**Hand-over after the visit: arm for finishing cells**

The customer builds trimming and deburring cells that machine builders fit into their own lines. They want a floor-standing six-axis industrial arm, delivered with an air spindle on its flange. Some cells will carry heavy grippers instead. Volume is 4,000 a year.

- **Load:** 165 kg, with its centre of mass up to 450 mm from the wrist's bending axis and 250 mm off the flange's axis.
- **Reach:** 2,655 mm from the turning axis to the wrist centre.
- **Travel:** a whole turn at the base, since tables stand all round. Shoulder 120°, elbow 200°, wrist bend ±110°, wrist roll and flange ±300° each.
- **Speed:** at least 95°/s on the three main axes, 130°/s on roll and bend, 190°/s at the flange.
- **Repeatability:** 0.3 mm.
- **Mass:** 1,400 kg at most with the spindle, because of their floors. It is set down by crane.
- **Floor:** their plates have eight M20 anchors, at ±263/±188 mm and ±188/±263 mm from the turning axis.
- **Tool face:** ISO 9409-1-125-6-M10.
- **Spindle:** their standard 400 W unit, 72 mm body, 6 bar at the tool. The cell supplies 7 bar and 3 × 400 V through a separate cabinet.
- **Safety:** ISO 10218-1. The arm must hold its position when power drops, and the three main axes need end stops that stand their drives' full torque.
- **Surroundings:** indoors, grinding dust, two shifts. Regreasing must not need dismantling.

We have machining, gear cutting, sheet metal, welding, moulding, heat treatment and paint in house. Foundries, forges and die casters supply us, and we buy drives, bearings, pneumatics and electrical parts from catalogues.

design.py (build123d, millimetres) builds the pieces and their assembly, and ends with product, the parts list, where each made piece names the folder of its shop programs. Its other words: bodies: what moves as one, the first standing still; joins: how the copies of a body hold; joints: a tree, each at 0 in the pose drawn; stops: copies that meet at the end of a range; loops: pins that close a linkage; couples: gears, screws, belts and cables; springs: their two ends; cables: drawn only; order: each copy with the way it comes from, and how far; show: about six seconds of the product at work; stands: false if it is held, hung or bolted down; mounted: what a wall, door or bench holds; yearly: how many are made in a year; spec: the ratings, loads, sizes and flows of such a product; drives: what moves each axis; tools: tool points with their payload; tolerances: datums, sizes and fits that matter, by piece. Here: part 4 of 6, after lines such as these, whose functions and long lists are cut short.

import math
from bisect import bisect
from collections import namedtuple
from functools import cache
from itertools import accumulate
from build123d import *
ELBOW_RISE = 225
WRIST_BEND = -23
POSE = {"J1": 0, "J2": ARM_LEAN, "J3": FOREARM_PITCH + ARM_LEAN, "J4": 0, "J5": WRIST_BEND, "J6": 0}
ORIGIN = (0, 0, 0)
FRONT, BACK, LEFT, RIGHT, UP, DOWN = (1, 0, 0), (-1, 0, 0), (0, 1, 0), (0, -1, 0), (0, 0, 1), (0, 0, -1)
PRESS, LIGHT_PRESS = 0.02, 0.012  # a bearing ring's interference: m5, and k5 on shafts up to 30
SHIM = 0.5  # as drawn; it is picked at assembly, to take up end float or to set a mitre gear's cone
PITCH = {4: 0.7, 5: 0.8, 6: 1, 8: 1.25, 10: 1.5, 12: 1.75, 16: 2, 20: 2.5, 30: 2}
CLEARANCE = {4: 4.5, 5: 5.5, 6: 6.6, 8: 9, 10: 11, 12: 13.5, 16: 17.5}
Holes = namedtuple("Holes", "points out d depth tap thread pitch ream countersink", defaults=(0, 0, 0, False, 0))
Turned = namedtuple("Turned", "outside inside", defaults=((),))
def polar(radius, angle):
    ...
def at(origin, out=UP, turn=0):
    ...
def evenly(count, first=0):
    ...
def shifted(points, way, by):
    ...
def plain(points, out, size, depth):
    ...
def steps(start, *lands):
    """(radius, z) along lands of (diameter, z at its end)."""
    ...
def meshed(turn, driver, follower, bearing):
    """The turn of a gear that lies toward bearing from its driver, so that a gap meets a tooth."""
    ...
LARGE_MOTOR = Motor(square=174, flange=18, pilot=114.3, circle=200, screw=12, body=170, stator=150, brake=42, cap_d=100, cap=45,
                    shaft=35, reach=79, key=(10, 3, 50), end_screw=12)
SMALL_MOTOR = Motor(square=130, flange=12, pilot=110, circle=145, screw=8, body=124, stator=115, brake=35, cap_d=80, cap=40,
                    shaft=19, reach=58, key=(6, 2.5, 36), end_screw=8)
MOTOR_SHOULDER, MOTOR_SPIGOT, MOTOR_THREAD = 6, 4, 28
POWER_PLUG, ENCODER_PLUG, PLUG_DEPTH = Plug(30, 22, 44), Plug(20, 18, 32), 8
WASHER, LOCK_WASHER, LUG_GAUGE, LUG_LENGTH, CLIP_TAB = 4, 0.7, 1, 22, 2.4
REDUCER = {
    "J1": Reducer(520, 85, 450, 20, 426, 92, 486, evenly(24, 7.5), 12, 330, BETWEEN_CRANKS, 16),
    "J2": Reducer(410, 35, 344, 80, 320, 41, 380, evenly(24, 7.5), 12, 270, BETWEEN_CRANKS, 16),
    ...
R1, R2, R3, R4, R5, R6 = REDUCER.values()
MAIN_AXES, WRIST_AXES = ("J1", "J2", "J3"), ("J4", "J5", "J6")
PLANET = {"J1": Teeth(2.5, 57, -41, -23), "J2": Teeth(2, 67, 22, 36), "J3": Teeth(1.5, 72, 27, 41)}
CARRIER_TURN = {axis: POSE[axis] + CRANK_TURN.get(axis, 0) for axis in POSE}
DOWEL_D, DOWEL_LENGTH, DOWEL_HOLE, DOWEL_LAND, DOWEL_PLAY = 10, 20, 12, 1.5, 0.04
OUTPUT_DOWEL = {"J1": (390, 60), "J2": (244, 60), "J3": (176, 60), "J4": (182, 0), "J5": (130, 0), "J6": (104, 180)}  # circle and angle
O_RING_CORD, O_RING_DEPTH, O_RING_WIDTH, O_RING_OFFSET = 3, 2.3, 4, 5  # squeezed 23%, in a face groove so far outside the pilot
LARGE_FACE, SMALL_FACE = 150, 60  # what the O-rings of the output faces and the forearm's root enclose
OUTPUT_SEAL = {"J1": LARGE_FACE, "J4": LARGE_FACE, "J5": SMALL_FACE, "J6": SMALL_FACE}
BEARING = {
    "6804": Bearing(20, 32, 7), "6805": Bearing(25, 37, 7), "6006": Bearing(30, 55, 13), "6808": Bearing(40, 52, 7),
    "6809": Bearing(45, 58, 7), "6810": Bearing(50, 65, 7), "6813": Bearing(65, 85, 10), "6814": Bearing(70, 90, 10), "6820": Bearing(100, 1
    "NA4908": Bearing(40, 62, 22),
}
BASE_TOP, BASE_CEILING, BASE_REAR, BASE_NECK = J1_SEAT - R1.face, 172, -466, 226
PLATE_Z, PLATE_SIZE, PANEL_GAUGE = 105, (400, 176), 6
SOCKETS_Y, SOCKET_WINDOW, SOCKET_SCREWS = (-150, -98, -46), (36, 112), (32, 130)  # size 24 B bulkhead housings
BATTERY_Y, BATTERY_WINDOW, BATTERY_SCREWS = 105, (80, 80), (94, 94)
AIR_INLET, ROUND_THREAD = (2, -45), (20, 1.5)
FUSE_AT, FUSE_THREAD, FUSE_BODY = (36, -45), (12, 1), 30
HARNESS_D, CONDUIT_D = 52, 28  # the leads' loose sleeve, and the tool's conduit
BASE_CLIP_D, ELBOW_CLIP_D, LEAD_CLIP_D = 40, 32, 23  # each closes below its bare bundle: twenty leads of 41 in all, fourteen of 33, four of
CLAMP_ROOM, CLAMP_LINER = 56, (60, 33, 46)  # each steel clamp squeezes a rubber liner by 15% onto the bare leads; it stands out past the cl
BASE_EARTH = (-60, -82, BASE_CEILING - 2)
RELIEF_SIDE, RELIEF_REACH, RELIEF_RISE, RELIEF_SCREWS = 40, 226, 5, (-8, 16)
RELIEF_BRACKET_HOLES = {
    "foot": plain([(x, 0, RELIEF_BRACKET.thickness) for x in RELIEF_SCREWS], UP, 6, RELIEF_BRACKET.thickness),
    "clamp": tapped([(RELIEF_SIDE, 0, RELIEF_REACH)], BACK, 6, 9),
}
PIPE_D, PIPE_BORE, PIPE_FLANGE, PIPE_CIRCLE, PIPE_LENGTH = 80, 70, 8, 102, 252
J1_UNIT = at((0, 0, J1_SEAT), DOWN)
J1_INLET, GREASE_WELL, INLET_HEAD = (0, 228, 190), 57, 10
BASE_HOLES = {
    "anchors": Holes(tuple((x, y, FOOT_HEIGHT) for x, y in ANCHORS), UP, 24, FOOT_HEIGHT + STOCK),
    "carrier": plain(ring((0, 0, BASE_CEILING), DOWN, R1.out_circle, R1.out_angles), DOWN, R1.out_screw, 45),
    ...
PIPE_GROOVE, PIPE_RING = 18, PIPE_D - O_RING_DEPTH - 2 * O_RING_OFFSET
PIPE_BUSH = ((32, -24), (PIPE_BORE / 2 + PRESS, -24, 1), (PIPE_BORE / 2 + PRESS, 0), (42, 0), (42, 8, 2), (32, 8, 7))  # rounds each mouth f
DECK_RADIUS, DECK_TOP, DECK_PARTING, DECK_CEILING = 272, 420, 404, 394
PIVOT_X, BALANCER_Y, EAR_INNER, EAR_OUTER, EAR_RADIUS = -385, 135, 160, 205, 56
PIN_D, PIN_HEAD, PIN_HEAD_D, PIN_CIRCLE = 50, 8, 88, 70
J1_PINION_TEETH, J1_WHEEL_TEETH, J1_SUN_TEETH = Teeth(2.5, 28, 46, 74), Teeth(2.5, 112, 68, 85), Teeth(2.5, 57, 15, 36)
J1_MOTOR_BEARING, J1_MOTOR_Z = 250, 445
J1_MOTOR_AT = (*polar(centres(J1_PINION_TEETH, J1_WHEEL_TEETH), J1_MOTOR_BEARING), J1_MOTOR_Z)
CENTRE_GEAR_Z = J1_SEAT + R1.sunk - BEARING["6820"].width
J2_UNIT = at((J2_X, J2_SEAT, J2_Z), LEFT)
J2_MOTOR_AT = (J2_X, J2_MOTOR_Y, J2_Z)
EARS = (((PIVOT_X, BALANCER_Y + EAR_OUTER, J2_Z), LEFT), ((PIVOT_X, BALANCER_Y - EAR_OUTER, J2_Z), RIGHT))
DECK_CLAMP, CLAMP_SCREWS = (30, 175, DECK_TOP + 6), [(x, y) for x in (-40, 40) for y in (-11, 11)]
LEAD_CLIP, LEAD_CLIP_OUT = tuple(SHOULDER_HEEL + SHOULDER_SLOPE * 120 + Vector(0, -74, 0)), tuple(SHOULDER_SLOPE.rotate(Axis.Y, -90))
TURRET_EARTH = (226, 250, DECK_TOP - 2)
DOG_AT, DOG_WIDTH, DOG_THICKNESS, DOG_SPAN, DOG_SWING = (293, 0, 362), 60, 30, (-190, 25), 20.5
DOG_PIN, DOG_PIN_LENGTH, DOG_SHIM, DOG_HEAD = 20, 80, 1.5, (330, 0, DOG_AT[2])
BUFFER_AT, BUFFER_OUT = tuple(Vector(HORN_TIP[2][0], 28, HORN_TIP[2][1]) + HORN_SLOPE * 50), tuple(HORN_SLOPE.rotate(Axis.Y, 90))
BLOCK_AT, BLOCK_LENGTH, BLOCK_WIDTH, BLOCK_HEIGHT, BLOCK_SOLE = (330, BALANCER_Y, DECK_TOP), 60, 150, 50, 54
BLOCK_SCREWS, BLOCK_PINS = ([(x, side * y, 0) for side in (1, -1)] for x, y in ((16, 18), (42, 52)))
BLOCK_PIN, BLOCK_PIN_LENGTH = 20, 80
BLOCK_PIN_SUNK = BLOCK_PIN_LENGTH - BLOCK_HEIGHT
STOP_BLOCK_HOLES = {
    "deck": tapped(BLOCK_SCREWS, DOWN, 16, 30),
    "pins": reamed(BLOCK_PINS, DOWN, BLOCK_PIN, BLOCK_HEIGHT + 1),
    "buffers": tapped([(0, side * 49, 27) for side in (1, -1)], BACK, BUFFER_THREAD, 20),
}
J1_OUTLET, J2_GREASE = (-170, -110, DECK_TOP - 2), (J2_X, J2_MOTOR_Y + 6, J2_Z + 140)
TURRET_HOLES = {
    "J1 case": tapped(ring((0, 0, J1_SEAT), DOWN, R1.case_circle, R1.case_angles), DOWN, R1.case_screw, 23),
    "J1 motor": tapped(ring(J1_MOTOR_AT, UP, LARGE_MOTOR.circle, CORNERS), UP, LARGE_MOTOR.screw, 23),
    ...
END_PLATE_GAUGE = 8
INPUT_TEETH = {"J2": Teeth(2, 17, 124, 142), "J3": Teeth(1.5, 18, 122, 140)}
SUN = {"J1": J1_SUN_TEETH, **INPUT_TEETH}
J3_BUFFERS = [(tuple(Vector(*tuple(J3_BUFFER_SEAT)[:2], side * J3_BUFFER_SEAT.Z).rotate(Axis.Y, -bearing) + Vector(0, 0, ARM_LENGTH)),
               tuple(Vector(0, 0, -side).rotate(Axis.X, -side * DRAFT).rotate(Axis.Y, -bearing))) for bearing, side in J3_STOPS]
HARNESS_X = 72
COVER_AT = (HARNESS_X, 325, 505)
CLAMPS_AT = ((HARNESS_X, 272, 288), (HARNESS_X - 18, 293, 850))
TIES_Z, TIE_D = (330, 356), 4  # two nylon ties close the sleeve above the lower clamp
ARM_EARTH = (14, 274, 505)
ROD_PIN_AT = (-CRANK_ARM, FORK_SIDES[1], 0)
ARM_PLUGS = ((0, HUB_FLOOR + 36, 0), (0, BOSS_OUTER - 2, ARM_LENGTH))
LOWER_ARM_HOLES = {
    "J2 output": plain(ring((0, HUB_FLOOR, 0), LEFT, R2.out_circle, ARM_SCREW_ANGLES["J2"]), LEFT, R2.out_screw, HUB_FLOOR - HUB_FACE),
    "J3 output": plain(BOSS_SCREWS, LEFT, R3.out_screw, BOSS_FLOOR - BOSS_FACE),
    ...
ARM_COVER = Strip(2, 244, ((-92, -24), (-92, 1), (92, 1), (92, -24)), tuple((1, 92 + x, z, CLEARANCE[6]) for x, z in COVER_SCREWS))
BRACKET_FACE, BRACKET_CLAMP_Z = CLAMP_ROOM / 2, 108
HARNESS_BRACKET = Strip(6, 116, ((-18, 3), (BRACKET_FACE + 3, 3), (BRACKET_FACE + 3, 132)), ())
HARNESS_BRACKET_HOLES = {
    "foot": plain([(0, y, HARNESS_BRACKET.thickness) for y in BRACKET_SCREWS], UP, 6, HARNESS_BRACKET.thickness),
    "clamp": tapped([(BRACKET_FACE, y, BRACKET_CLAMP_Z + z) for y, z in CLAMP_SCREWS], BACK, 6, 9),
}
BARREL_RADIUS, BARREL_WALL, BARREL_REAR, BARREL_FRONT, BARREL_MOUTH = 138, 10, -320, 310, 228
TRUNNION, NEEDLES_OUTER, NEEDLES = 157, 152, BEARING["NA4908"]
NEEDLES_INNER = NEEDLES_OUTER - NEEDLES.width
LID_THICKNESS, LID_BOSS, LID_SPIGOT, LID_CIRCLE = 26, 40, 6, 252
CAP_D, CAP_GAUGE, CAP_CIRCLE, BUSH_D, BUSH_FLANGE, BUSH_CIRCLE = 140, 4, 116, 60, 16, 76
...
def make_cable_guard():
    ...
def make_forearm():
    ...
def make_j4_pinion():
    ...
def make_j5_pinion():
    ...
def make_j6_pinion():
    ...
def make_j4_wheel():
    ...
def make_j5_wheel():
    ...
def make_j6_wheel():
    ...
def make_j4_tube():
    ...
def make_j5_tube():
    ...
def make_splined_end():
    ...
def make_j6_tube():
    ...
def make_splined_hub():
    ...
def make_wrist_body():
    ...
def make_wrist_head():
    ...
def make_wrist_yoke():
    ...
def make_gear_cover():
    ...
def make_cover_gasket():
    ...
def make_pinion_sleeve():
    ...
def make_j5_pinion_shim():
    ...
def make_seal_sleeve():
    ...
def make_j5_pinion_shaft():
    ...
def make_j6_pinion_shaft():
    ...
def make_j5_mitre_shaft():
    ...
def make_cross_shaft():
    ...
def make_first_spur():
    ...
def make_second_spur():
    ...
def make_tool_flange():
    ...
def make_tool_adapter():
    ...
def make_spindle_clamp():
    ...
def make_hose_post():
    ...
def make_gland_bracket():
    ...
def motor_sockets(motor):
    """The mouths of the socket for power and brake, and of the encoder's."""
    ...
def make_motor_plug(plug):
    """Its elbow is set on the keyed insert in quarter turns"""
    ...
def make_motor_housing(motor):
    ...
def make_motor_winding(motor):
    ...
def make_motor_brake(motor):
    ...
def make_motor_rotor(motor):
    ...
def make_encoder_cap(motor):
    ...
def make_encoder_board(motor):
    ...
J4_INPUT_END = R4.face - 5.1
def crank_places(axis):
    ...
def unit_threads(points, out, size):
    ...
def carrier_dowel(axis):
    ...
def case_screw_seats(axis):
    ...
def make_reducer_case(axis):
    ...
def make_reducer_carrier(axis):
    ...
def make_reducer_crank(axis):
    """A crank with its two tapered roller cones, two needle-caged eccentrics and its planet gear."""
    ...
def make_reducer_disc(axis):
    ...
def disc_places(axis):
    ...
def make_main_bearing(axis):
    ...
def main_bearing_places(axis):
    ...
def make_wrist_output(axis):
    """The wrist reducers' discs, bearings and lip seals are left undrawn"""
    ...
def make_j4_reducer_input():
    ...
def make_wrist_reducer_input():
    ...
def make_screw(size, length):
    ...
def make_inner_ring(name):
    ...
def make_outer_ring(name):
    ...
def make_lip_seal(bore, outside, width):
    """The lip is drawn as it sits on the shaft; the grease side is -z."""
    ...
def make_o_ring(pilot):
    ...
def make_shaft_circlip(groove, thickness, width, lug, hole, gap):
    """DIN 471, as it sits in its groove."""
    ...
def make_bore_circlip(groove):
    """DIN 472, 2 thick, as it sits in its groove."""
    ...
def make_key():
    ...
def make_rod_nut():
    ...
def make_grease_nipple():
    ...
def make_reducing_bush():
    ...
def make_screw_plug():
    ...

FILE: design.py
def make_pull_dowel():
    """ISO 8735, with the thread by which it is drawn out."""
    return turned(Turned(steps(-DOG_PIN_LENGTH, (DOG_PIN + PRESS, 0)), steps(-DOG_PIN_LENGTH, (0, -28), (10, 0))))


def make_roll_pin():
    """ISO 8752, as it sits in its hole."""
    with BuildPart() as pin:
        with BuildSketch():
            Circle(GUIDE_PIN / 2)
            Circle(GUIDE_PIN / 2 - 1.2, mode=Mode.SUBTRACT)
            Rectangle(GUIDE_PIN, 0.6, align=(Align.MIN, Align.CENTER), mode=Mode.SUBTRACT)
        extrude(amount=-GUIDE_PIN_LENGTH)
    return pin.part


def make_dowel(diameter, length):
    return turned(Turned(steps(0, (diameter, length))))


def make_diamond_dowel():
    """A round shank, and a head whose lands lie along y."""
    middle = DOWEL_LENGTH / 2
    reach = DOWEL_D / 2 + DOWEL_LAND / 2 / math.tan(math.radians(30))
    with BuildPart() as pin:
        add(turned(Turned(steps(0, (DOWEL_D, middle), (DOWEL_D - DOWEL_PLAY, DOWEL_LENGTH)))))
        with BuildSketch(Plane.XY.offset(middle)):
            Circle(DOWEL_D)
            Polygon(*(polar(reach * (1 if a % 180 else math.tan(math.radians(30))), a) for a in evenly(4)), align=None, mode=Mode.SUBTRACT)
        extrude(amount=middle, mode=Mode.SUBTRACT)
    return pin.part


def make_pipe_bush():
    with BuildPart() as bush:
        revolve(Plane.XZ * outline(PIPE_BUSH), Axis.Z)
    return bush.part


def make_threaded_fitting(across, barrel, length, bore, thread=ROUND_THREAD):
    """A round socket, coupling or gland on a threaded stub."""
    with BuildPart() as fitting:
        add(turned(Turned(steps(-8, (thread[0], 0), (barrel - 6, 12), (barrel, length)))))
        add(prism(hexagon(across), 0, 7))
        add([rod(thread[0] - 7, -8, length), rod(bore, GLAND_FLOOR, length)], mode=Mode.SUBTRACT)
    return fitting.part


def make_tool_socket():
    with BuildPart() as socket:
        add([make_threaded_fitting(36, 40, 30, 30), rod(14, -8, 16), rod(22, 16, 26), prism(oblong(-1.5, 1.5, 13, 16, 0), 16, 28)])  # shell, insert and key
        with BuildSketch(Plane.XY.offset(18)):
            with PolarLocations(6.5, 6):
                Circle(1.2)
        extrude(amount=8, mode=Mode.SUBTRACT)
    return socket.part


def make_earth_lug():
    with BuildPart() as lug:
        add([rod(12, 0, LUG_GAUGE), prism(oblong(-14, 0, -2.5, 2.5, 0), 0, LUG_GAUGE), rod(6, -LUG_LENGTH, -12, (0, 0, 2.5), FRONT)])
        add(rod(6.4, 0, LUG_GAUGE), mode=Mode.SUBTRACT)
    return lug.part


def make_base_socket(columns, rows, contact):
    with BuildPart() as socket:
        add([prism(oblong(-22, 22, -71, 71, 4), 0, 4), prism(oblong(-21, 21, -58, 58, 5), 4, 30)])
        add(prism(oblong(-17, 17, -54, 54, 3), 16, 30), mode=Mode.SUBTRACT)
        with BuildSketch(Plane.XY.offset(6)):
            with GridLocations(30 / columns, 96 / rows, columns, rows):
                Circle(contact / 2)
        extrude(amount=10, mode=Mode.SUBTRACT)
        add(drills(plain([(*p, 4) for p in grid(SOCKET_SCREWS)], UP, 4, 4)), mode=Mode.SUBTRACT)
    return socket.part


CELL_D, CELL_ROOM, CELL_SPAN, CELL_PITCH = 33, 34.6, (-36, 25), (36, 36)  # IEC LR20
LID_GAUGE, LID_THREAD = 5, Holes(((0, 0, CELL_SPAN[1]),), UP, 4, 13)


def make_battery_box():
    """Its contact springs are left undrawn"""
    with BuildPart() as box:
        add([prism(oblong(-53, 53, -53, 53, 5), 0, 4), prism(oblong(-39, 39, -39, 39, 8), -40, CELL_SPAN[1])])
        add([rod(CELL_ROOM, *CELL_SPAN, (*p, 0)) for p in grid(CELL_PITCH)], mode=Mode.SUBTRACT)
        add(drills(plain([(*p, 4) for p in grid(BATTERY_SCREWS)], UP, 4, 4)) + drills(LID_THREAD), mode=Mode.SUBTRACT)
    return box.part


def make_battery_lid():
    with BuildPart() as lid:
        add(prism(oblong(-39, 39, -39, 39, 8), 0, LID_GAUGE))
        Hole(CLEARANCE[4] / 2)
    return lid.part


def make_fuse_holder():
    return turned(Turned(steps(-FUSE_BODY, (10, -10), (FUSE_THREAD[0], 0), (16, 4), (13, 12))))


def make_cell():
    return turned(Turned(steps(CELL_SPAN[0], (CELL_D, CELL_SPAN[1] - 1.5), (9, CELL_SPAN[1]))))


def clip_eye(diameter):
    return 0, -diameter / 2 - 12, diameter / 2 + 3


def make_clip(diameter):
    """A rubber-lined P-clip; its tab lies on z = 0 and what it holds runs along x."""
    eye = clip_eye(diameter)
    with BuildPart() as clip:
        add([rod(diameter + 5, -8, 8, eye, FRONT), prism(oblong(-7.5, 7.5, eye[1], 9, 0), 0, CLIP_TAB)])
        add([rod(diameter, -9, 9, eye, FRONT), rod(CLEARANCE[6], 0, 3)], mode=Mode.SUBTRACT)
    return clip.part


def make_spindle_body():
    low, high = SPINDLE_SPAN
    outside = ((18, low), (30, low + 6), *steps(low + 18, (SPINDLE_D - 6, -CLAMP_HEIGHT / 2 - 2), (SPINDLE_D, high)))
    return turned(Turned(outside, steps(low, (16.1, low + 40), (50, high))))


def make_spindle_cap():
    high = SPINDLE_SPAN[1]
    with BuildPart() as cap:
        add(turned(Turned(steps(high - 10, (50, high), (SPINDLE_D + 2, high + SPINDLE_CAP)))))
        add([rod(d, 0, length, (0, y, high + SPINDLE_CAP)) for d, length, y in ((12, 26, -10), (16, 36, 12))])  # push-in fittings for brake and motor
    return cap.part


def make_spindle_rotor():
    low, high = SPINDLE_SPAN
    return turned(Turned(steps(low - 34, (20, low - 22), (8, low - 14), (22, low - 1), (16, low + 41), (48, high - 11))))  # burr, collet nut, vanes


VALVE_THREADS = unit_threads([(0, y, 0) for y in VALVE_SCREWS], UP, 4)


def make_air_valve():
    with BuildPart() as valve:
        add([prism(oblong(-13.5, 13.5, -16, 50, 2), -18, 0), rod(14, 50, 62, (4, 0, -9), LEFT)])
        add([prism(oblong(-13, 13, -42, -16, 2), -18, -1), rod(12, -24, -18, (0, -29, 0))])  # coil and its plug
        add([rod(14, -GLAND_OFFSET, -18, (-2, 2, 0)), rod(18, -11, 14, (0, 2, -GLAND_OFFSET), FRONT)])  # push-in elbow of the supply
        add(drills(VALVE_THREADS), mode=Mode.SUBTRACT)
    return valve.part


# ---------------------------------------------------------------- where the drives lie

UNIT = {"J1": ROBOT * J1_UNIT, "J2": ROBOT * J2_UNIT, "J3": ELBOW * J3_UNIT, "J4": FOREARM * Pos(0, 0, FOREARM_LENGTH), "J5": WRIST * J5_UNIT, "J6": HAND * J6_UNIT}
CARRIER = {axis: unit * Rot(0, 0, CARRIER_TURN[axis]) for axis, unit in UNIT.items()}
CASE_BODY = {"J1": "turret", "J2": "turret", "J3": "elbow", "J4": "elbow", "J5": "wrist", "J6": "head"}
OUTPUT_BODY = {"J1": "base", "J2": "lower arm", "J3": "lower arm", "J4": "wrist", "J5": "head", "J6": "flange"}
MOTOR_BODY = {axis: "turret" if axis in ("J1", "J2") else "elbow" for axis in POSE}
MOTOR_FACE = {"J1": ROBOT * at(J1_MOTOR_AT, DOWN), "J2": ROBOT * at(J2_MOTOR_AT, LEFT), "J3": ELBOW * at(J3_MOTOR_AT, LEFT),
              **{axis: ELBOW * at(point, FRONT) for axis, point in WRIST_MOTOR_AT.items()}}
SOCKET_TURN = {"J1": 90, "J2": 180, "J3": 180, "J4": 180, "J5": 180, "J6": 0}  # J1's look away from the balancer
CAP_TURN = {**SOCKET_TURN, "J6": -90}  # J6's encoder socket looks down, out of the lower arm's sweep
PLUG_TURN = {"J1": (180, 180), "J2": (180, 180), "J3": (0, 0), "J4": (-90, -90), "J5": (-90, -90), "J6": (90, -90)}  # power and encoder
SUN_TURN = {axis: CARRIER_TURN[axis] + meshed(0, PLANET[axis], SUN[axis], 180) for axis in MAIN_AXES}

ROTOR_TURN = {**SUN_TURN, "J1": -meshed(SUN_TURN["J1"], J1_WHEEL_TEETH, J1_PINION_TEETH, J1_MOTOR_BEARING),
              **{axis: meshed(0, WHEEL_TEETH[axis], WRIST_PINION_TEETH[axis], MOTOR_BEARING[axis]) for axis in WRIST_AXES}}
STATOR = {axis: face * Rot(0, 0, SOCKET_TURN[axis]) for axis, face in MOTOR_FACE.items()}
CAP = {axis: face * Rot(0, 0, CAP_TURN[axis]) for axis, face in MOTOR_FACE.items()}
POWER_PLUGS, ENCODER_PLUGS = ([(frames[axis] * at(motor_sockets(LARGE_MOTOR if axis in MAIN_AXES else SMALL_MOTOR)[k], FRONT, PLUG_TURN[axis][k]), MOTOR_BODY[axis])
                               for axis in POSE] for k, frames in enumerate((STATOR, CAP)))
ROTOR = {axis: face * Rot(0, 0, ROTOR_TURN[axis]) for axis, face in MOTOR_FACE.items()}
MOTOR_GEAR = {axis: rotor * Pos(0, 0, MOTOR_SHOULDER) for axis, rotor in ROTOR.items()}
CENTRE = ROBOT * at((0, 0, CENTRE_GEAR_Z), UP, SUN_TURN["J1"])
TUBE = {axis: ELBOW * at((shaft.start, 0, ELBOW_RISE), FRONT) for axis, shaft in DRIVE_TUBE.items()}
PINIONS = WRIST * at(ORIGIN, BACK)
SPLINED_ENDS = [(TUBE["J5"] * at((0, 0, z), out), "J5 shaft") for z, out in ((-END_REACH, UP), (TUBE_LENGTH["J5"] + END_REACH, DOWN))]
SPLINED_HUBS = [(TUBE["J6"] * at((0, 0, z), out), "J6 shaft") for z, out in ((-HUB_REACH, UP), (TUBE_LENGTH["J6"] + HUB_REACH, DOWN))]
J5_MITRE = WRIST * at(ORIGIN, RIGHT, 180 / LARGE_MITRE.count)
LAYSHAFT_TURN = meshed(WRIST_BEND, FIRST_SPUR_TEETH, SECOND_SPUR_TEETH, 0)
CROSS = WRIST * at(ORIGIN, LEFT)
LAYSHAFT = HAND * at((LAYSHAFT_X, 0, 0), LEFT, LAYSHAFT_TURN)
J6_MITRE = HAND * at((LAYSHAFT_X, 0, 0), FRONT, 180 / SMALL_MITRE.count - LAYSHAFT_TURN)
ROD = BALANCER * Pos(0, 0, ROD_SHOULDER)
GUIDE_PINS = [(ROD * at((out[0] * (GUIDE_D / 2 - 1.5), 0, GUIDE_PIN_Z), out), "balancer rod") for out in (FRONT, BACK)]
PIVOTS = [ROBOT * at(*ear) for ear in EARS]
PANEL = ELBOW * at(PANEL_AT, FRONT)
GUARD = ELBOW * at(GUARD_AT, LEFT)
BRACKET_CLAMP = BRACKET * at((BRACKET_FACE, 0, BRACKET_CLAMP_Z), BACK)
HARNESS_CLAMPS = [(BRACKET_CLAMP, "turret"), *((ARM * at(p, LEFT), "lower arm") for p in CLAMPS_AT), (ROBOT * Pos(*DECK_CLAMP), "turret")]
CLAMP_LINERS = [(place * at((0, -CLAMP_LINER[2] / 2, CLAMP_ROOM / 2), LEFT), body) for place, body in HARNESS_CLAMPS]
TIES_AT = [(HARNESS_X, CLAMPS_AT[0][1] + CLAMP_ROOM / 2, z) for z in TIES_Z]
PIPE_BUSHES = [(ROBOT * at((0, 0, BASE_CEILING + z), out), "base") for z, out in ((PIPE_LENGTH, UP), (-PIPE_FLANGE, DOWN))]
BASE_CLAMP = (RELIEF * at((RELIEF_SIDE, 0, RELIEF_REACH), BACK, -90), "base")
ELBOW_CLAMP = (GUARD * at((0, GUARD_SCREWS[0], CABLE_GUARD.thickness), UP, -125), "elbow")
CLIPS = [(ELBOW * Pos(*ELBOW_CLIP), "elbow"), *((ELBOW * Pos(CASE_FRONT + z, x, ELBOW_RISE + y), "elbow") for x, y, z in FOREARM_CLIPS),
         (ROBOT * at(LEAD_CLIP, LEAD_CLIP_OUT, 90), "turret")]
BATTERY, FUSE = (REAR_PLATE * at((*p, 0), DOWN) for p in ((BATTERY_Y, 0), FUSE_AT))
EARTHS = [(REAR_PLATE * Pos(*EARTH_STUD, PANEL_GAUGE), "base"), (ROBOT * at(TURRET_EARTH), "turret"), (ARM * at(ARM_EARTH, LEFT, -90), "lower arm"),
          (ELBOW * at(ELBOW_EARTH, RIGHT, -90), "elbow"), (ROBOT * at(BASE_EARTH, DOWN), "base")]
DOG, STOP_BLOCK = ROBOT * Pos(*DOG_AT), ROBOT * Pos(*BLOCK_AT)
DOG_SHIMS = [(DOG * at((out[0] * DOG_THICKNESS / 2, 0, 0), out), "stop dog") for out in (FRONT, BACK)]
SMALL_BUFFERS = [*((STOP_BLOCK * at(p, BACK), "turret") for p in STOP_BLOCK_HOLES["buffers"].points), *((ARM * at(*seat), "lower arm") for seat in J3_BUFFERS)]
STOP_PINS = [(STOP_BLOCK * Pos(x, y, -BLOCK_PIN_SUNK), "turret") for x, y, _ in BLOCK_PINS]
YOKE_DOWELS = [(YOKE * Pos(*p, -YOKE_PIN_LENGTH / 2), "head") for p in YOKE_PINS]
DOWELS = [(ADAPTER * Pos(TOOL_CIRCLE / 2, 0, -DOWEL_LENGTH / 2), "flange"),
          *((CARRIER[axis] * Pos(*shifted(carrier_dowel(axis).points, DOWN, DOWEL_LENGTH / 2)[0]) * Rot(0, 0, OUTPUT_DOWEL[axis][1]), OUTPUT_BODY[axis])
            for axis in POSE),
          (FOREARM * Rot(0, 0, ROOT_DOWEL) * Pos(ROOT_CIRCLE / 2, 0, -DOWEL_LENGTH / 2), "elbow")]
BUSH, ROD_PIN = BALANCER * Pos(0, 0, BARREL_FRONT + LID_BOSS), ARM * at(ROD_PIN_AT, LEFT)


def lifted(frame, z):
    return frame * Pos(0, 0, z)


# Each bearing: its place, then the body of its inner ring and the piece that it is pressed onto, and the same for its outer ring.
# A ring with no such piece slides in its seat; shoulders, shims and circlips locate it.
BEARINGS = {
    "6820": [(CENTRE, "centre gear", "Centre gear-1", "base", None), (lifted(CENTRE, 87), "centre gear", "Centre gear-1", "turret", None)],
    "6814": [(lifted(WHEELS, 96), "J4 shaft", "J4 wheel-1", "elbow", None), (lifted(CROSS, NOSE_SIDE - 10), "wrist", None, "head", "Wrist head-1")],
    "6810": [(lifted(WHEELS, 43), "J5 shaft", "J5 wheel-1", "J4 shaft", "J4 wheel-1"), (lifted(PINIONS, 42), "J5 pinion shaft", "J5 pinion shaft-1", "wrist", None)],
    "6808": [(lifted(CROSS, 68), "first spur", "First spur-1", "head", None),
             (lifted(UNIT["J4"], J4_INPUT_END - BEARING["6808"].width), "J5 shaft", None, "J4 shaft", "J4 reducer input-1")],
    "6813": [(lifted(WHEELS, 136), "J4 shaft", "J4 wheel-1", "elbow", None)],
    "6809": [(lifted(WHEELS, 97), "J5 shaft", "J5 wheel-1", "J4 shaft", None), (lifted(PINIONS, 203), "J5 pinion shaft", "J5 pinion shaft-1", "wrist", None)],
    "6805": [(lifted(WHEELS, 23), "J6 shaft", "J6 wheel-1", "J5 shaft", "J5 wheel-1"),
             (lifted(PINIONS, 35), "J6 pinion shaft", "J6 pinion shaft-1", "J5 pinion shaft", None)],
    "6804": [(lifted(WHEELS, -7), "J6 shaft", "J6 wheel-1", "elbow", None),
             (lifted(PINIONS, 200), "J6 pinion shaft", "J6 pinion shaft-1", "J5 pinion shaft", None)],
    "6006": [*((lifted(CROSS, z), "cross shaft", "Cross shaft-1", "wrist", None) for z in (34, 47)),
             *((lifted(LAYSHAFT, z), "layshaft", "Cross shaft-2", "head", None) for z in (34, 47))],
    "NA4908": [*((lifted(pin, NEEDLES_INNER - EAR_OUTER), "turret", None, "balancer", "Balancer housing-1") for pin in PIVOTS),
               (lifted(EYE, -11), "lower arm", None, "balancer rod", "Rod eye-1")],
}
NEEDLE_CIRCLIPS = [(lifted(place, NEEDLES.width), body) for place, _, _, body, _ in BEARINGS["NA4908"]]
FACE_RINGS = {axis: (lifted(UNIT[axis], REDUCER[axis].face - O_RING_DEPTH / 2), OUTPUT_BODY[axis]) for axis in OUTPUT_SEAL}
LARGE_RINGS = [FACE_RINGS["J1"], (lifted(FOREARM, -O_RING_DEPTH / 2), "elbow"), FACE_RINGS["J4"]]
SMALL_RINGS = [FACE_RINGS["J5"], FACE_RINGS["J6"]]
CROSS_SHAFTS = [(CROSS, "cross shaft"), (LAYSHAFT, "layshaft"), (J6_MITRE, "J6 input")]
KEYS = [(J5_MITRE * key_seat(20, SHANK_START["J5"] + SHANK_KEY).location, "J5 input"),
        *((shaft * key_seat(20, SHANK_START["cross"] + SHANK_KEY).location, body) for shaft, body in CROSS_SHAFTS)]
WASHERS = [*((lifted(MOTOR_GEAR[axis], PINION_LENGTH), f"{axis} rotor") for axis in WRIST_AXES), (lifted(J5_MITRE, SHANK_START["J5"] + SHANK_LENGTH + 1), "J5 input"),
           (lifted(CROSS, HUB_END), "cross shaft"), (lifted(LAYSHAFT, HUB_END), "layshaft"), (lifted(J6_MITRE, HUB_END), "J6 input")]
INLET_BUSH = ROBOT * at(J1_INLET, LEFT)
NIPPLES = [(lifted(INLET_BUSH, INLET_HEAD), "base"), (ROBOT * at(J2_GREASE, RIGHT), "turret"), (ELBOW * at(J3_GREASE, RIGHT), "elbow"),
           (ELBOW * at(CASE_GREASE, RIGHT), "elbow"), (lifted(YOKE, YOKE_THICKNESS), "head"), (GEAR_COVER * Pos(*GEAR_COVER_HOLES["grease"].points[0]), "head"),
           (FOREARM * at(J4_GREASE, BACK), "elbow"), (BUSH * at(GUIDE_BUSH_HOLES["grease"].points[0], LEFT), "balancer"),
           *((lifted(pin, PIN_HEAD), "turret") for pin in PIVOTS), (lifted(ROD_PIN, PIN_HEAD), "lower arm")]
# Each of the seven gear rooms has a nipple, and a plug that is taken out while it is filled.
PLUGS = [(ROBOT * at(J1_OUTLET), "turret"), *((ARM * at(point, LEFT), "lower arm") for point in ARM_PLUGS),
         (ELBOW * at(CASE_OUTLET, RIGHT), "elbow"), (WRIST * at(WRIST_OUTLET, DOWN), "wrist"), (HAND * at(HEAD_OUTLET, DOWN), "head"),
         (WRIST * at(J4_OUTLET, DOWN), "wrist")]
MITRE_SHIMS = [(lifted(J5_MITRE, SHANK_START["J5"] - SHIM), "J5 input"),
               *((lifted(shaft, SHANK_START["cross"] - SHIM), body) for shaft, body in CROSS_SHAFTS)]

Screws = namedtuple("Screws", "size length places")


def heads(frame, body, holes, grip=0):
    """The place and body of a screw in each hole, its head so far above the hole's mouth."""
    return [(frame * at(point, holes.out), body) for point in shifted(holes.points, holes.out, grip)]


def case_screws(axis, length):
    return Screws(REDUCER[axis].case_screw, length, [(UNIT[axis] * Pos(*p), CASE_BODY[axis]) for p in case_screw_seats(axis)])


def on_washers(size, length, washers):
    return Screws(size, length, [(lifted(place, HARD_WASHER[size][2]), body) for place, body in washers])


ROOT_WASHERS, NOSE_WASHERS = (heads(FOREARM, "elbow", FOREARM_HOLES[flange]) for flange in ("root", "nose"))
MOTOR_WASHERS = {"J1": heads(ROBOT, "turret", TURRET_HOLES["J1 motor"], LARGE_MOTOR.flange), "J2": heads(ROBOT, "turret", TURRET_HOLES["J2 motor"], LARGE_MOTOR.flange),
                 "J3": heads(ELBOW, "elbow", ELBOW_HOUSING_HOLES["J3 motor"], LARGE_MOTOR.flange)}
LARGE_MOTOR_WASHERS = [washer for axis in MAIN_AXES for washer in MOTOR_WASHERS[axis]]
SMALL_MOTOR_WASHERS = heads(ELBOW, "elbow", ELBOW_HOUSING_HOLES["wrist motors"], SMALL_MOTOR.flange)
SWIVEL_WASHERS = heads(TOOL, "flange", SPINDLE_CLAMP_HOLES["swivel"])
# Class 12.9, drawn to 24 kN (M8), 55 kN (M12) and 103 kN (M16).
# Those of the motors and the swivel are drawn to 15 kN (M8) and 35 kN (M12) only, which is 109 and 113 MPa under their washers.
# The screws of reducers, gears and pins, and the rod in its eye, go in with thread locker, which isn't drawn
SCREWS = {
    "J1 case screw": case_screws("J1", 45),
    "J2 case screw": case_screws("J2", 40),
    "J3 case screw": case_screws("J3", 50),
    "J4 case screw": on_washers(8, 35, NOSE_WASHERS),
    "J5 case screw": case_screws("J5", 40),
    "J6 case screw": case_screws("J6", 35),
    "J1 output screw": Screws(16, 60, heads(ROBOT, "base", BASE_HOLES["carrier"])),
    "J2 output screw": Screws(16, 80, heads(ARM, "lower arm", LOWER_ARM_HOLES["J2 output"])),
    "J3 output screw": Screws(16, 110, heads(ARM, "lower arm", LOWER_ARM_HOLES["J3 output"])),
    "J4 output screw": Screws(8, 70, heads(WRIST, "wrist", WRIST_BODY_HOLES["J4 output"])),
    "J5 output screw": Screws(10, 35, heads(YOKE, "head", WRIST_YOKE_HOLES["J5 output"])),
    "J6 output screw": Screws(8, 30, heads(FLANGE, "flange", TOOL_FLANGE_HOLES["J6 output"])),
    "J1 motor screw": on_washers(12, 40, MOTOR_WASHERS["J1"]),
    "J2 motor screw": on_washers(12, 35, MOTOR_WASHERS["J2"]),
    "J3 motor screw": on_washers(12, 40, MOTOR_WASHERS["J3"]),
    "Wrist motor screw": on_washers(8, 30, SMALL_MOTOR_WASHERS),
    "J1 gear screw": Screws(12, 35, [(lifted(MOTOR_GEAR["J1"], J1_PINION_TEETH.end + END_PLATE_GAUGE), "J1 rotor")]),
    "J2 gear screw": Screws(12, 90, [(lifted(MOTOR_GEAR["J2"], INPUT_TEETH["J2"].end), "J2 rotor")]),
    "J3 gear screw": Screws(12, 90, [(lifted(MOTOR_GEAR["J3"], INPUT_TEETH["J3"].end), "J3 rotor")]),
    "Pinion screw": Screws(8, 50, [(lifted(place, WASHER), body) for place, body in WASHERS[:3]]),
    "Mitre screw": Screws(8, 16, [(lifted(place, WASHER), body) for place, body in WASHERS[3:]]),
    "Pipe screw": Screws(6, 20, heads(ROBOT, "base", BASE_HOLES["pipe"], PIPE_FLANGE)),
    "Plate screw": Screws(6, 16, heads(ROBOT, "base", BASE_HOLES["plate"], PANEL_GAUGE)),
    "Lid screw": Screws(4, 16, heads(BATTERY, "base", LID_THREAD, LID_GAUGE)),
    "Relief screw": Screws(6, 12, heads(RELIEF, "base", RELIEF_BRACKET_HOLES["foot"])),
    "Fitting screw": Screws(4, 10, heads(REAR_PLATE, "base", CONNECTOR_PLATE_HOLES["fittings"], 4)),
    "Earth screw": Screws(6, 8, heads(REAR_PLATE, "base", CONNECTOR_PLATE_HOLES["earth"], LOCK_WASHER + LUG_GAUGE)),
    "Bracket screw": Screws(6, 16, heads(ROBOT, "turret", TURRET_HOLES["bracket"], HARNESS_BRACKET.thickness)),
    "Bonding screw": Screws(6, 12, [(lifted(place, LOCK_WASHER + LUG_GAUGE), body) for place, body in EARTHS[1:]]),
    "Short clamp screw": Screws(6, 8, heads(BRACKET, "turret", HARNESS_BRACKET_HOLES["clamp"], 2) + heads(RELIEF, "base", RELIEF_BRACKET_HOLES["clamp"], CLIP_TAB)),
    "Clamp screw": Screws(6, 12, heads(ROBOT, "turret", TURRET_HOLES["clamp"], 2) + heads(ARM, "lower arm", LOWER_ARM_HOLES["clamps"], 2)),
    "Stop screw": Screws(16, 80, heads(STOP_BLOCK, "turret", STOP_BLOCK_HOLES["deck"], BLOCK_SOLE)),
    "Arm cover screw": Screws(6, 12, heads(ARM, "lower arm", LOWER_ARM_HOLES["cover"], ARM_COVER.thickness)),
    "Pivot screw": Screws(6, 20, [head for ear in ("left ear", "right ear") for head in heads(ROBOT, "turret", TURRET_HOLES[ear], PIN_HEAD)]),
    "Rod pin screw": Screws(6, 20, heads(ARM, "lower arm", LOWER_ARM_HOLES["rod pin"], PIN_HEAD)),
    "Balancer screw": Screws(10, 45, heads(BALANCER, "balancer", BALANCER_HOUSING_HOLES["cover"], LID_THICKNESS)),
    "Bush screw": Screws(6, 25, heads(lifted(BALANCER, BARREL_FRONT), "balancer", BALANCER_COVER_HOLES["bush"], BUSH_FLANGE)),
    "Cap screw": Screws(6, 12, heads(BALANCER, "balancer", BALANCER_HOUSING_HOLES["cap"], CAP_GAUGE)),
    "Forearm screw": on_washers(12, 50, ROOT_WASHERS),
    "Panel screw": Screws(6, 16, heads(ELBOW, "elbow", ELBOW_HOUSING_HOLES["panel"], PANEL_GAUGE)),
    "Guard screw": Screws(6, 16, [(GUARD * Pos(0, y, CABLE_GUARD.thickness + tab), "elbow") for y, tab in zip(GUARD_SCREWS, (CLIP_TAB, 0))]),
    "Clip screw": Screws(6, 12, [(lifted(clip, CLIP_TAB), body) for clip, body in CLIPS]),
    "Sleeve screw": Screws(5, 16, heads(PINIONS, "wrist", PINION_SLEEVE_HOLES["flange"])),
    "Neck screw": Screws(6, 8, heads(WRIST, "wrist", WRIST_BODY_HOLES["neck"])),
    "Yoke screw": Screws(12, 40, heads(YOKE, "head", WRIST_YOKE_HOLES["lug"])),
    "Gear cover screw": Screws(6, 16, heads(HAND, "head", WRIST_HEAD_HOLES["cover"], GASKET_FITTED + GEAR_COVER_GAUGE)),
    "Adapter screw": Screws(10, 25, heads(ADAPTER, "flange", TOOL_ADAPTER_HOLES["flange"])),
    "Swivel screw": on_washers(12, 50, SWIVEL_WASHERS),
    "Pinch screw": Screws(6, 30, heads(TOOL, "flange", SPINDLE_CLAMP_HOLES["pinch"])),
    "Post screw": Screws(8, 20, heads(TOOL, "flange", SPINDLE_CLAMP_HOLES["post"], HOSE_POST.thickness)),
    "Gland screw": Screws(6, 16, heads(POST, "flange", HOSE_POST_HOLES["bracket"])),
    "Valve screw": Screws(4, 16, heads(POST * Pos(VALVE_Z, 0, 0), "flange", VALVE_THREADS, HOSE_POST.thickness)),
}


def screws(name):
    size, length, places = SCREWS[name]
    return [place * make_screw(size, length) for place, _ in places]


def each(places, piece):
    return [(place[0] if isinstance(place, tuple) else place) * piece for place in places]


if __name__ == "__main__":
    large_stators, small_stators = ([STATOR[axis] for axis in axes] for axes in (MAIN_AXES, WRIST_AXES))
    large_caps, small_caps = ([CAP[axis] for axis in axes] for axes in (MAIN_AXES, WRIST_AXES))
    assembly = Compound(children=[
        ROBOT * make_base(),  # Base-1
        REAR_PLATE * make_connector_plate(),  # Connector plate-1
        lifted(ROBOT, BASE_CEILING) * make_cable_pipe(),  # Cable pipe-1
        REAR_PLATE * at((SOCKETS_Y[0], 0, 0), DOWN) * make_base_socket(2, 6, 6),  # Power socket-1
        REAR_PLATE * at((SOCKETS_Y[1], 0, 0), DOWN) * make_base_socket(2, 12, 2.5),  # Base socket-1
        REAR_PLATE * at((SOCKETS_Y[2], 0, 0), DOWN) * make_base_socket(4, 16, 1.6),  # Signal socket-1
        *each(PIPE_BUSHES, make_pipe_bush()),  # Pipe bush
        BATTERY * make_battery_box(),  # Battery box-1
        *each([BATTERY * Pos(*p) for p in grid(CELL_PITCH)], make_cell()),  # Cell
        lifted(BATTERY, CELL_SPAN[1]) * make_battery_lid(),  # Battery lid-1
        FUSE * make_fuse_holder(),  # Fuse holder-1
        RELIEF * make_relief_bracket(),  # Relief bracket-1
        BASE_CLAMP[0] * make_clip(BASE_CLIP_D),  # Cable clamp-1
        lifted(ROBOT, BASE_CEILING + PIPE_GROOVE) * make_o_ring(PIPE_RING),  # Pipe O-ring-1
        REAR_PLATE * at((*AIR_INLET, 0), DOWN) * make_threaded_fitting(27, 24, 34, 16),  # Air inlet-1
        INLET_BUSH * make_reducing_bush(),  # Reducing bush-1
        ROBOT * make_turret(),  # Turret-1
        DOG * make_stop_dog(),  # Stop dog-1
        *each(DOG_SHIMS, tube(28, DOG_PIN + 0.1, DOG_SHIM)),  # Dog shim
        ROBOT * at(DOG_HEAD, FRONT) * make_pull_dowel(),  # Dog pin-1
        STOP_BLOCK * make_stop_block(),  # Stop block-1
        *each(STOP_PINS, make_dowel(BLOCK_PIN + PRESS, BLOCK_PIN_LENGTH)),  # Stop pin
        ROBOT * at(BUFFER_AT, BUFFER_OUT) * make_buffer(),  # Buffer-1
        *each(SMALL_BUFFERS, make_small_buffer()),  # Small buffer

        CENTRE * make_centre_gear(),  # Centre gear-1
        lifted(CENTRE, 100) * tube(124.8, 116, SHIM),  # Centre gear shim-1
        lifted(ROBOT, DECK_TOP - 7) * make_lip_seal(PIPE_D, 100, 10),  # Pipe seal-1
        MOTOR_GEAR["J1"] * make_j1_pinion(),  # J1 pinion-1
        lifted(MOTOR_GEAR["J1"], J1_PINION_TEETH.end) * make_j1_end_plate(),  # J1 end plate-1
        MOTOR_GEAR["J2"] * make_j2_input_gear(),  # J2 input gear-1
        MOTOR_GEAR["J3"] * make_j3_input_gear(),  # J3 input gear-1
        BRACKET * make_harness_bracket(),  # Harness bracket-1
        ARM * make_lower_arm(),  # Lower arm-1
        ARM * at(COVER_AT, LEFT) * make_arm_cover(),  # Arm cover-1
        *each(HARNESS_CLAMPS, make_harness_clamp()),  # Harness clamp
        *each(CLAMP_LINERS, tube(*CLAMP_LINER)),  # Clamp liner
        BALANCER * make_balancer_housing(),  # Balancer housing-1
        lifted(BALANCER, BARREL_FRONT) * make_balancer_cover(),  # Balancer cover-1
        lifted(BALANCER, BARREL_REAR - CAP_GAUGE) * make_balancer_cap(),  # Balancer cap-1
        BUSH * make_guide_bush(),  # Guide bush-1
        BUSH * at((0, 0, BUSH_NOSE), DOWN) * make_lip_seal(*WIPER),  # Rod wiper-1
        ROD * make_balancer_rod(),  # Balancer rod-1
        ROD * make_spring_plate(),  # Spring plate-1
        ROD * make_spring_guide(),  # Spring guide-1
        *each(GUIDE_PINS, make_roll_pin()),  # Roll pin
        ROD * at((0, 0, -PLATE_WEB), DOWN) * make_rod_nut(),  # Rod nut-1
        lifted(BALANCER, OUTER_SEATS[0]) * make_outer_spring(),  # Outer spring-1
        lifted(BALANCER, INNER_SEATS[0]) * make_inner_spring(),  # Inner spring-1
        EYE * make_rod_eye(),  # Rod eye-1
        *each(NEEDLE_CIRCLIPS, make_bore_circlip(65)),  # Needle circlip
        *each(PIVOTS, make_pivot_pin()),  # Pivot pin
        ROD_PIN * make_rod_pin(),  # Rod pin-1
        ELBOW * make_elbow_housing(),  # Elbow housing-1
        PANEL * make_socket_panel(),  # Socket panel-1
        *each([PANEL * Pos(*p, PANEL_GAUGE) for p in PANEL_SOCKETS], make_tool_socket()),  # Tool socket
        ELBOW * at(CHIN_GLAND, RIGHT) * make_threaded_fitting(24, 24, 26, 13),  # Cable gland-1
        GUARD * make_cable_guard(),  # Cable guard-1
        FOREARM * make_forearm(),  # Forearm-1
        ELBOW_CLAMP[0] * make_clip(ELBOW_CLIP_D),  # Elbow cable clamp-1
        *each(CLIPS[:3], make_clip(CONDUIT_D)),  # Conduit clip
        CLIPS[3][0] * make_clip(LEAD_CLIP_D),  # Lead clip-1
        FOREARM * at((0, 0, NOSE_WALL), DOWN) * make_lip_seal(*TUBE_SEAL._replace(bore=SEAL_LAND)),  # Tube seal-1
        *each(ROOT_WASHERS, tube(*HARD_WASHER[12])),  # Root washer
        *each(NOSE_WASHERS, tube(*HARD_WASHER[8])),  # Nose washer
        *each(LARGE_MOTOR_WASHERS, tube(*HARD_WASHER[12])),  # Large motor washer
        *each(SMALL_MOTOR_WASHERS, tube(*HARD_WASHER[8])),  # Small motor washer
        *each(SWIVEL_WASHERS, tube(*HARD_WASHER[12])),  # Swivel washer
        lifted(WHEELS, 146) * tube(84.8, 79, SHIM),  # Wheel shim-1
        MOTOR_GEAR["J4"] * make_j4_pinion(),  # J4 pinion-1
        WHEELS * make_j4_wheel(),  # J4 wheel-1
        TUBE["J4"] * make_j4_tube(),  # J4 tube-1
        MOTOR_GEAR["J5"] * make_j5_pinion(),  # J5 pinion-1
        WHEELS * make_j5_wheel(),  # J5 wheel-1
        TUBE["J5"] * make_j5_tube(),  # J5 tube-1
        *each(SPLINED_ENDS, make_splined_end()),  # Splined end
        MOTOR_GEAR["J6"] * make_j6_pinion(),  # J6 pinion-1
        WHEELS * make_j6_wheel(),  # J6 wheel-1
        TUBE["J6"] * make_j6_tube(),  # J6 tube-1
        *each(SPLINED_HUBS, make_splined_hub()),  # Splined hub
        WRIST * make_wrist_body(),  # Wrist body-1
        CROSS * make_seal_sleeve(),  # Seal sleeve-1
        PINIONS * make_pinion_sleeve(),  # Pinion sleeve-1
        PINIONS * make_j5_pinion_shaft(),  # J5 pinion shaft-1
        PINIONS * make_j6_pinion_shaft(),  # J6 pinion shaft-1
        lifted(PINIONS, 210) * make_shaft_circlip(42.5, 1.75, 4.7, 6.7, 2.5, 5.7),  # J5 circlip-1
        lifted(PINIONS, 207) * make_shaft_circlip(19, 1.2, 2.6, 4, 2, 3.6),  # J6 circlip-1
        J5_MITRE * make_j5_mitre_shaft(),  # J5 mitre shaft-1
        *each(CROSS_SHAFTS, make_cross_shaft()),  # Cross shaft
        *each(MITRE_SHIMS, tube(36, 30.1, SHIM)),  # Mitre shim
        lifted(PINIONS, SLEEVE_FACE) * make_j5_pinion_shim(),  # J5 pinion shim-1
        lifted(PINIONS, 35 - SHIM) * tube(29, 25.1, SHIM),  # J6 pinion shim-1
        *each([lifted(CROSS, 60), lifted(LAYSHAFT, 60)], make_bore_circlip(58)),  # Bore circlip
        CROSS * make_first_spur(),  # First spur-1
        LAYSHAFT * make_second_spur(),  # Second spur-1
        HAND * make_wrist_head(),  # Wrist head-1
        CROSS * at((0, 0, COLLAR_FACE + HEAD_SEAL.width), DOWN) * make_lip_seal(*HEAD_SEAL),  # Head seal-1
        YOKE * make_wrist_yoke(),  # Wrist yoke-1
        *each(YOKE_DOWELS, make_dowel(YOKE_PIN + PRESS, YOKE_PIN_LENGTH)),  # Yoke dowel
        lifted(GEAR_COVER, -(GASKET_GAUGE + GASKET_FITTED) / 2) * make_cover_gasket(),  # Cover gasket-1
        GEAR_COVER * make_gear_cover(),  # Gear cover-1
        FLANGE * make_tool_flange(),  # Tool flange-1
        *each(DOWELS, make_diamond_dowel()),  # Dowel
        ADAPTER * make_tool_adapter(),  # Tool adapter-1
        TOOL * make_spindle_clamp(),  # Spindle clamp-1
        TOOL * Pos(SPINDLE_X, 0, 0) * make_spindle_body(),  # Spindle body-1
        TOOL * Pos(SPINDLE_X, 0, 0) * make_spindle_cap(),  # Spindle cap-1
        TOOL * Pos(SPINDLE_X, 0, 0) * make_spindle_rotor(),  # Spindle rotor-1
        POST * make_hose_post(),  # Hose post-1
        POST * make_gland_bracket(),  # Gland bracket-1
        POST * at((GLAND_SEAT, 0, -GLAND_OFFSET), FRONT) * make_threaded_fitting(32, 36, GLAND_LENGTH, CONDUIT_D + 0.5, GLAND_THREAD),  # Conduit gland-1
        POST * Pos(VALVE_Z, 0, 0) * make_air_valve(),  # Air valve-1
        *each(large_stators, make_motor_housing(LARGE_MOTOR)),  # Large motor housing
        *each(large_stators, make_motor_winding(LARGE_MOTOR)),  # Large motor winding
        *each(large_stators, make_motor_brake(LARGE_MOTOR)),  # Large motor brake
        *each(large_caps, make_encoder_cap(LARGE_MOTOR)),  # Large encoder cap
        *each(large_caps, make_encoder_board(LARGE_MOTOR)),  # Large encoder board
        *each([ROTOR[axis] for axis in MAIN_AXES], make_motor_rotor(LARGE_MOTOR)),  # Large motor rotor
        *each([lifted(stator, -O_RING_DEPTH / 2) for stator in large_stators], make_o_ring(LARGE_MOTOR.pilot)),  # Large motor O-ring
        *each(small_stators, make_motor_housing(SMALL_MOTOR)),  # Small motor housing
        *each(small_stators, make_motor_winding(SMALL_MOTOR)),  # Small motor winding
        *each(small_stators, make_motor_brake(SMALL_MOTOR)),  # Small motor brake
        *each(small_caps, make_encoder_cap(SMALL_MOTOR)),  # Small encoder cap
        *each(small_caps, make_encoder_board(SMALL_MOTOR)),  # Small encoder board
        *each([ROTOR[axis] for axis in WRIST_AXES], make_motor_rotor(SMALL_MOTOR)),  # Small motor rotor
        *each([lifted(stator, -O_RING_DEPTH / 2) for stator in small_stators], make_o_ring(SMALL_MOTOR.pilot)),  # Small motor O-ring
        *each(POWER_PLUGS, make_motor_plug(POWER_PLUG)),  # Power plug
        *each(ENCODER_PLUGS, make_motor_plug(ENCODER_PLUG)),  # Encoder plug
        UNIT["J1"] * make_reducer_case("J1"),  # J1 case-1
        lifted(UNIT["J1"], O_RING_DEPTH / 2) * make_o_ring(R1.pilot),  # J1 O-ring-1
        CARRIER["J1"] * make_reducer_carrier("J1"),  # J1 carrier-1
        *each([CARRIER["J1"] * Pos(*p) for p in crank_places("J1")], make_reducer_crank("J1")),  # J1 crank
        *each([CARRIER["J1"] * p for p in disc_places("J1")], make_reducer_disc("J1")),  # J1 disc
        *each([UNIT["J1"] * p for p in main_bearing_places("J1")], make_main_bearing("J1")),  # J1 main bearing
        lifted(UNIT["J1"], R1.band - 10) * make_lip_seal(R1.output, R1.output + 14, 10),  # J1 lip seal-1
        UNIT["J2"] * make_reducer_case("J2"),  # J2 case-1
        lifted(UNIT["J2"], O_RING_DEPTH / 2) * make_o_ring(R2.pilot),  # J2 O-ring-1
        CARRIER["J2"] * make_reducer_carrier("J2"),  # J2 carrier-1
        *each([CARRIER["J2"] * Pos(*p) for p in crank_places("J2")], make_reducer_crank("J2")),  # J2 crank
        *each([CARRIER["J2"] * p for p in disc_places("J2")], make_reducer_disc("J2")),  # J2 disc
        *each([UNIT["J2"] * p for p in main_bearing_places("J2")], make_main_bearing("J2")),  # J2 main bearing
        lifted(UNIT["J2"], R2.band - 10) * make_lip_seal(R2.output, R2.output + 14, 10),  # J2 lip seal-1
        UNIT["J3"] * make_reducer_case("J3"),  # J3 case-1
        lifted(UNIT["J3"], O_RING_DEPTH / 2) * make_o_ring(R3.pilot),  # J3 O-ring-1
        CARRIER["J3"] * make_reducer_carrier("J3"),  # J3 carrier-1
        *each([CARRIER["J3"] * Pos(*p) for p in crank_places("J3")], make_reducer_crank("J3")),  # J3 crank
        *each([CARRIER["J3"] * p for p in disc_places("J3")], make_reducer_disc("J3")),  # J3 disc
        *each([UNIT["J3"] * p for p in main_bearing_places("J3")], make_main_bearing("J3")),  # J3 main bearing
        lifted(UNIT["J3"], R3.band - 10) * make_lip_seal(R3.output, R3.output + 14, 10),  # J3 lip seal-1
        UNIT["J4"] * make_reducer_case("J4"),  # J4 case-1
        lifted(UNIT["J4"], O_RING_DEPTH / 2) * make_o_ring(R4.pilot),  # J4 O-ring-1
        CARRIER["J4"] * make_wrist_output("J4"),  # J4 carrier-1
        UNIT["J5"] * make_reducer_case("J5"),  # J5 case-1
        lifted(UNIT["J5"], O_RING_DEPTH / 2) * make_o_ring(R5.pilot),  # J5 O-ring-1
        CARRIER["J5"] * make_wrist_output("J5"),  # J5 carrier-1
        UNIT["J6"] * make_reducer_case("J6"),  # J6 case-1
        lifted(UNIT["J6"], O_RING_DEPTH / 2) * make_o_ring(R6.pilot),  # J6 O-ring-1
        CARRIER["J6"] * make_wrist_output("J6"),  # J6 carrier-1
        UNIT["J4"] * make_j4_reducer_input(),  # J4 reducer input-1
        lifted(J5_MITRE, SHANK_START["J5"]) * make_wrist_reducer_input(),  # J5 reducer input-1
        lifted(J6_MITRE, SHANK_START["cross"]) * make_wrist_reducer_input(),  # J6 reducer input-1
        *each(BEARINGS["6820"], make_inner_ring("6820")),  # Bearing 6820 inner ring
        *each(BEARINGS["6820"], make_outer_ring("6820")),  # Bearing 6820 outer ring
        *each(BEARINGS["6814"], make_inner_ring("6814")),  # Bearing 6814 inner ring
        *each(BEARINGS["6814"], make_outer_ring("6814")),  # Bearing 6814 outer ring
        *each(BEARINGS["6813"], make_inner_ring("6813")),  # Bearing 6813 inner ring
        *each(BEARINGS["6813"], make_outer_ring("6813")),  # Bearing 6813 outer ring
        *each(BEARINGS["6809"], make_inner_ring("6809")),  # Bearing 6809 inner ring
        *each(BEARINGS["6809"], make_outer_ring("6809")),  # Bearing 6809 outer ring
        *each(BEARINGS["6810"], make_inner_ring("6810")),  # Bearing 6810 inner ring
        *each(BEARINGS["6810"], make_outer_ring("6810")),  # Bearing 6810 outer ring
        *each(BEARINGS["6808"], make_inner_ring("6808")),  # Bearing 6808 inner ring
        *each(BEARINGS["6808"], make_outer_ring("6808")),  # Bearing 6808 outer ring
        *each(BEARINGS["6805"], make_inner_ring("6805")),  # Bearing 6805 inner ring
        *each(BEARINGS["6805"], make_outer_ring("6805")),  # Bearing 6805 outer ring
        *each(BEARINGS["6804"], make_inner_ring("6804")),  # Bearing 6804 inner ring
        *each(BEARINGS["6804"], make_outer_ring("6804")),  # Bearing 6804 outer ring
        *each(BEARINGS["6006"], make_inner_ring("6006")),  # Bearing 6006 inner ring
        *each(BEARINGS["6006"], make_outer_ring("6006")),  # Bearing 6006 outer ring
        *each(BEARINGS["NA4908"], make_inner_ring("NA4908")),  # Bearing NA4908 inner ring
        *each(BEARINGS["NA4908"], make_outer_ring("NA4908")),  # Bearing NA4908 outer ring
        *each(LARGE_RINGS, make_o_ring(LARGE_FACE)),  # Large face O-ring
        *each(SMALL_RINGS, make_o_ring(SMALL_FACE)),  # Small face O-ring
        *each(KEYS, make_key()),  # Key
        *each(WASHERS, tube(23, 8.4, WASHER)),  # Washer
        *each(NIPPLES, make_grease_nipple()),  # Grease nipple
        *each(PLUGS, make_screw_plug()),  # Screw plug
        *screws("J1 case screw"),  # J1 case screw
        *screws("J2 case screw"),  # J2 case screw
        *screws("J3 case screw"),  # J3 case screw
        *screws("J4 case screw"),  # J4 case screw
        *screws("J5 case screw"),  # J5 case screw
        *screws("J6 case screw"),  # J6 case screw
        *screws("J1 output screw"),  # J1 output screw
        *screws("J2 output screw"),  # J2 output screw
        *screws("J3 output screw"),  # J3 output screw
        *screws("J4 output screw"),  # J4 output screw
        *screws("J5 output screw"),  # J5 output screw
        *screws("J6 output screw"),  # J6 output screw
        *screws("J1 motor screw"),  # J1 motor screw
        *screws("J2 motor screw"),  # J2 motor screw
        *screws("J3 motor screw"),  # J3 motor screw
        *screws("Wrist motor screw"),  # Wrist motor screw
        *screws("J1 gear screw"),  # J1 gear screw
        *screws("J2 gear screw"),  # J2 gear screw
        *screws("J3 gear screw"),  # J3 gear screw
        *screws("Pinion screw"),  # Pinion screw
        *screws("Mitre screw"),  # Mitre screw
        *screws("Pipe screw"),  # Pipe screw
        *screws("Plate screw"),  # Plate screw
        *screws("Fitting screw"),  # Fitting screw
        *screws("Lid screw"),  # Lid screw
        *screws("Relief screw"),  # Relief screw
        *each(EARTHS, tube(11, 6.4, LOCK_WASHER)),  # Earth washer
        *each([lifted(place, LOCK_WASHER) for place, _ in EARTHS], make_earth_lug()),  # Earth lug
        *screws("Earth screw"),  # Earth screw
        *screws("Bonding screw"),  # Bonding screw
        *screws("Stop screw"),  # Stop screw
        *screws("Short clamp screw"),  # Short clamp screw
        *screws("Bracket screw"),  # Bracket screw
        *screws("Clamp screw"),  # Clamp screw
        *screws("Arm cover screw"),  # Arm cover screw
        *screws("Pivot screw"),  # Pivot screw
        *screws("Rod pin screw"),  # Rod pin screw
        *screws("Balancer screw"),  # Balancer screw
        *screws("Bush screw"),  # Bush screw
        *screws("Cap screw"),  # Cap screw
        *screws("Forearm screw"),  # Forearm screw
        *screws("Panel screw"),  # Panel screw
        *screws("Guard screw"),  # Guard screw
        *screws("Clip screw"),  # Clip screw
        *screws("Sleeve screw"),  # Sleeve screw
        *screws("Neck screw"),  # Neck screw
        *screws("Yoke screw"),  # Yoke screw
        *screws("Gear cover screw"),  # Gear cover screw
        *screws("Adapter screw"),  # Adapter screw
        *screws("Swivel screw"),  # Swivel screw
        *screws("Pinch screw"),  # Pinch screw
        *screws("Post screw"),  # Post screw
        *screws("Gland screw"),  # Gland screw
        *screws("Valve screw"),  # Valve screw
    ])

# ---------------------------------------------------------------- the product: pieces

YELLOW = "#e3c800 paint"
IRON, GEAR_STEEL, SHEET_STEEL, ALLOY_STEEL, ALUMINIUM = "ductile iron", "case-hardening steel 16MnCr5", "mild steel S235", "alloy steel 42CrMo4", "aluminium 6061-T6"
CAST_ALUMINIUM, TUBE_STEEL, BRONZE = "aluminium A356", "structural steel S355", "phosphor bronze"
SOFT_ALUMINIUM, ACETAL = "aluminium 1050-H14", "acetal (POM)"
MADE = (
    (IRON, YELLOW, ("Base", "Turret", "Lower arm", "Wrist body", "Wrist head", "Wrist yoke", "Balancer housing", "Balancer cover")),
    (IRON, "blackened steel", ("Spring plate",)),
    (CAST_ALUMINIUM, YELLOW, ("Elbow housing", "Forearm")),
    (GEAR_STEEL, "bright steel", ("Centre gear", "J1 pinion", "J2 input gear", "J3 input gear", "J4 pinion", "J5 pinion", "J6 pinion", "J4 wheel", "J5 wheel",
                                  "J6 wheel", "J5 pinion shaft", "J6 pinion shaft", "J5 mitre shaft", "Cross shaft", "First spur", "Second spur", "Seal sleeve", "Splined end")),
    (SHEET_STEEL, YELLOW, ("Connector plate", "Harness bracket", "Harness clamp", "Arm cover", "Balancer cap", "Socket panel", "Cable guard", "Gear cover")),
    (SHEET_STEEL, "zinc steel", ("Hose post", "Gland bracket", "Relief bracket")),
    (TUBE_STEEL, "zinc steel", ("Stop dog", "Stop block")),
    ("rubber NBR", "black rubber", ("Cover gasket",)),
    (TUBE_STEEL, "blackened steel", ("Cable pipe", "Pinion sleeve")),
    (ALLOY_STEEL, "blackened steel", ("Pivot pin", "Rod pin", "Tool flange", "Rod eye", "J4 tube", "J5 tube", "J6 tube", "Splined hub", "J1 end plate")),
    ("steel DC01", "bright steel", ("J5 pinion shim",)),
    (SOFT_ALUMINIUM, YELLOW, ("Buffer", "Small buffer")),
    (ACETAL, "white plastic", ("Spring guide",)),
    (ALLOY_STEEL, "chrome", ("Balancer rod",)),
    (BRONZE, "bronze", ("Guide bush",)),
    ("spring steel", "dark grey paint", ("Outer spring", "Inner spring")),
    (ALUMINIUM, "black anodised", ("Tool adapter",)),
    (ALUMINIUM, "aluminium", ("Spindle clamp",)),
)


def bought(name, finish, grams, material="steel", **more):
    return {"bought": name, "finish": finish, "material": material, "grams": grams, **more}


def female(holes):
    return [{"male": False, "d": holes.d, "pitch": PITCH[holes.d], "from": list(a), "to": list(b)}
            for a, b in zip(holes.points, shifted(holes.points, holes.out, -holes.depth))]


def male(diameter, pitch, length, shoulder=0):
    return [{"male": True, "d": diameter, "pitch": pitch, "from": [0, 0, -shoulder], "to": [0, 0, -shoulder - length]}]


def plug_nut(plug):
    return [{**male(plug.d, 1, PLUG_DEPTH)[0], "male": False}]


def buffer_threads(holes):
    return female(holes._replace(d=holes.tap, depth=holes.thread))


def o_ring(pilot):
    middle = pilot + 2 * O_RING_OFFSET
    return bought(f"O-ring {middle - O_RING_CORD:.0f} x {O_RING_CORD} NBR 70", "black rubber", round(middle / 37, 1), "rubber NBR")


def motor_pieces(size, motor, name, grams):
    thread = female(Holes(((0, 0, motor.reach),), UP, motor.end_screw, MOTOR_THREAD))
    power, encoder = ([{"male": True, "d": plug.d, "pitch": 1, "from": list(mouth), "to": list(*shifted([mouth], BACK, PLUG_DEPTH))}]
                      for plug, mouth in zip((POWER_PLUG, ENCODER_PLUG), motor_sockets(motor)))
    return {
        f"{size} motor housing": bought(name, "black paint", grams[0], "aluminium", threads=power),
        f"{size} motor winding": bought(name, "copper", grams[1]),
        f"{size} motor rotor": bought(name, "bright steel", grams[2], threads=thread),
        f"{size} motor brake": bought(name, "black paint", grams[3]),
        f"{size} encoder cap": bought(name, "#b01c1c plastic", grams[4], "PBT-GF30", threads=encoder),
        f"{size} encoder board": bought(name, "green plastic", grams[5], "FR4"),
        f"{size} motor O-ring": o_ring(motor.pilot),
    }
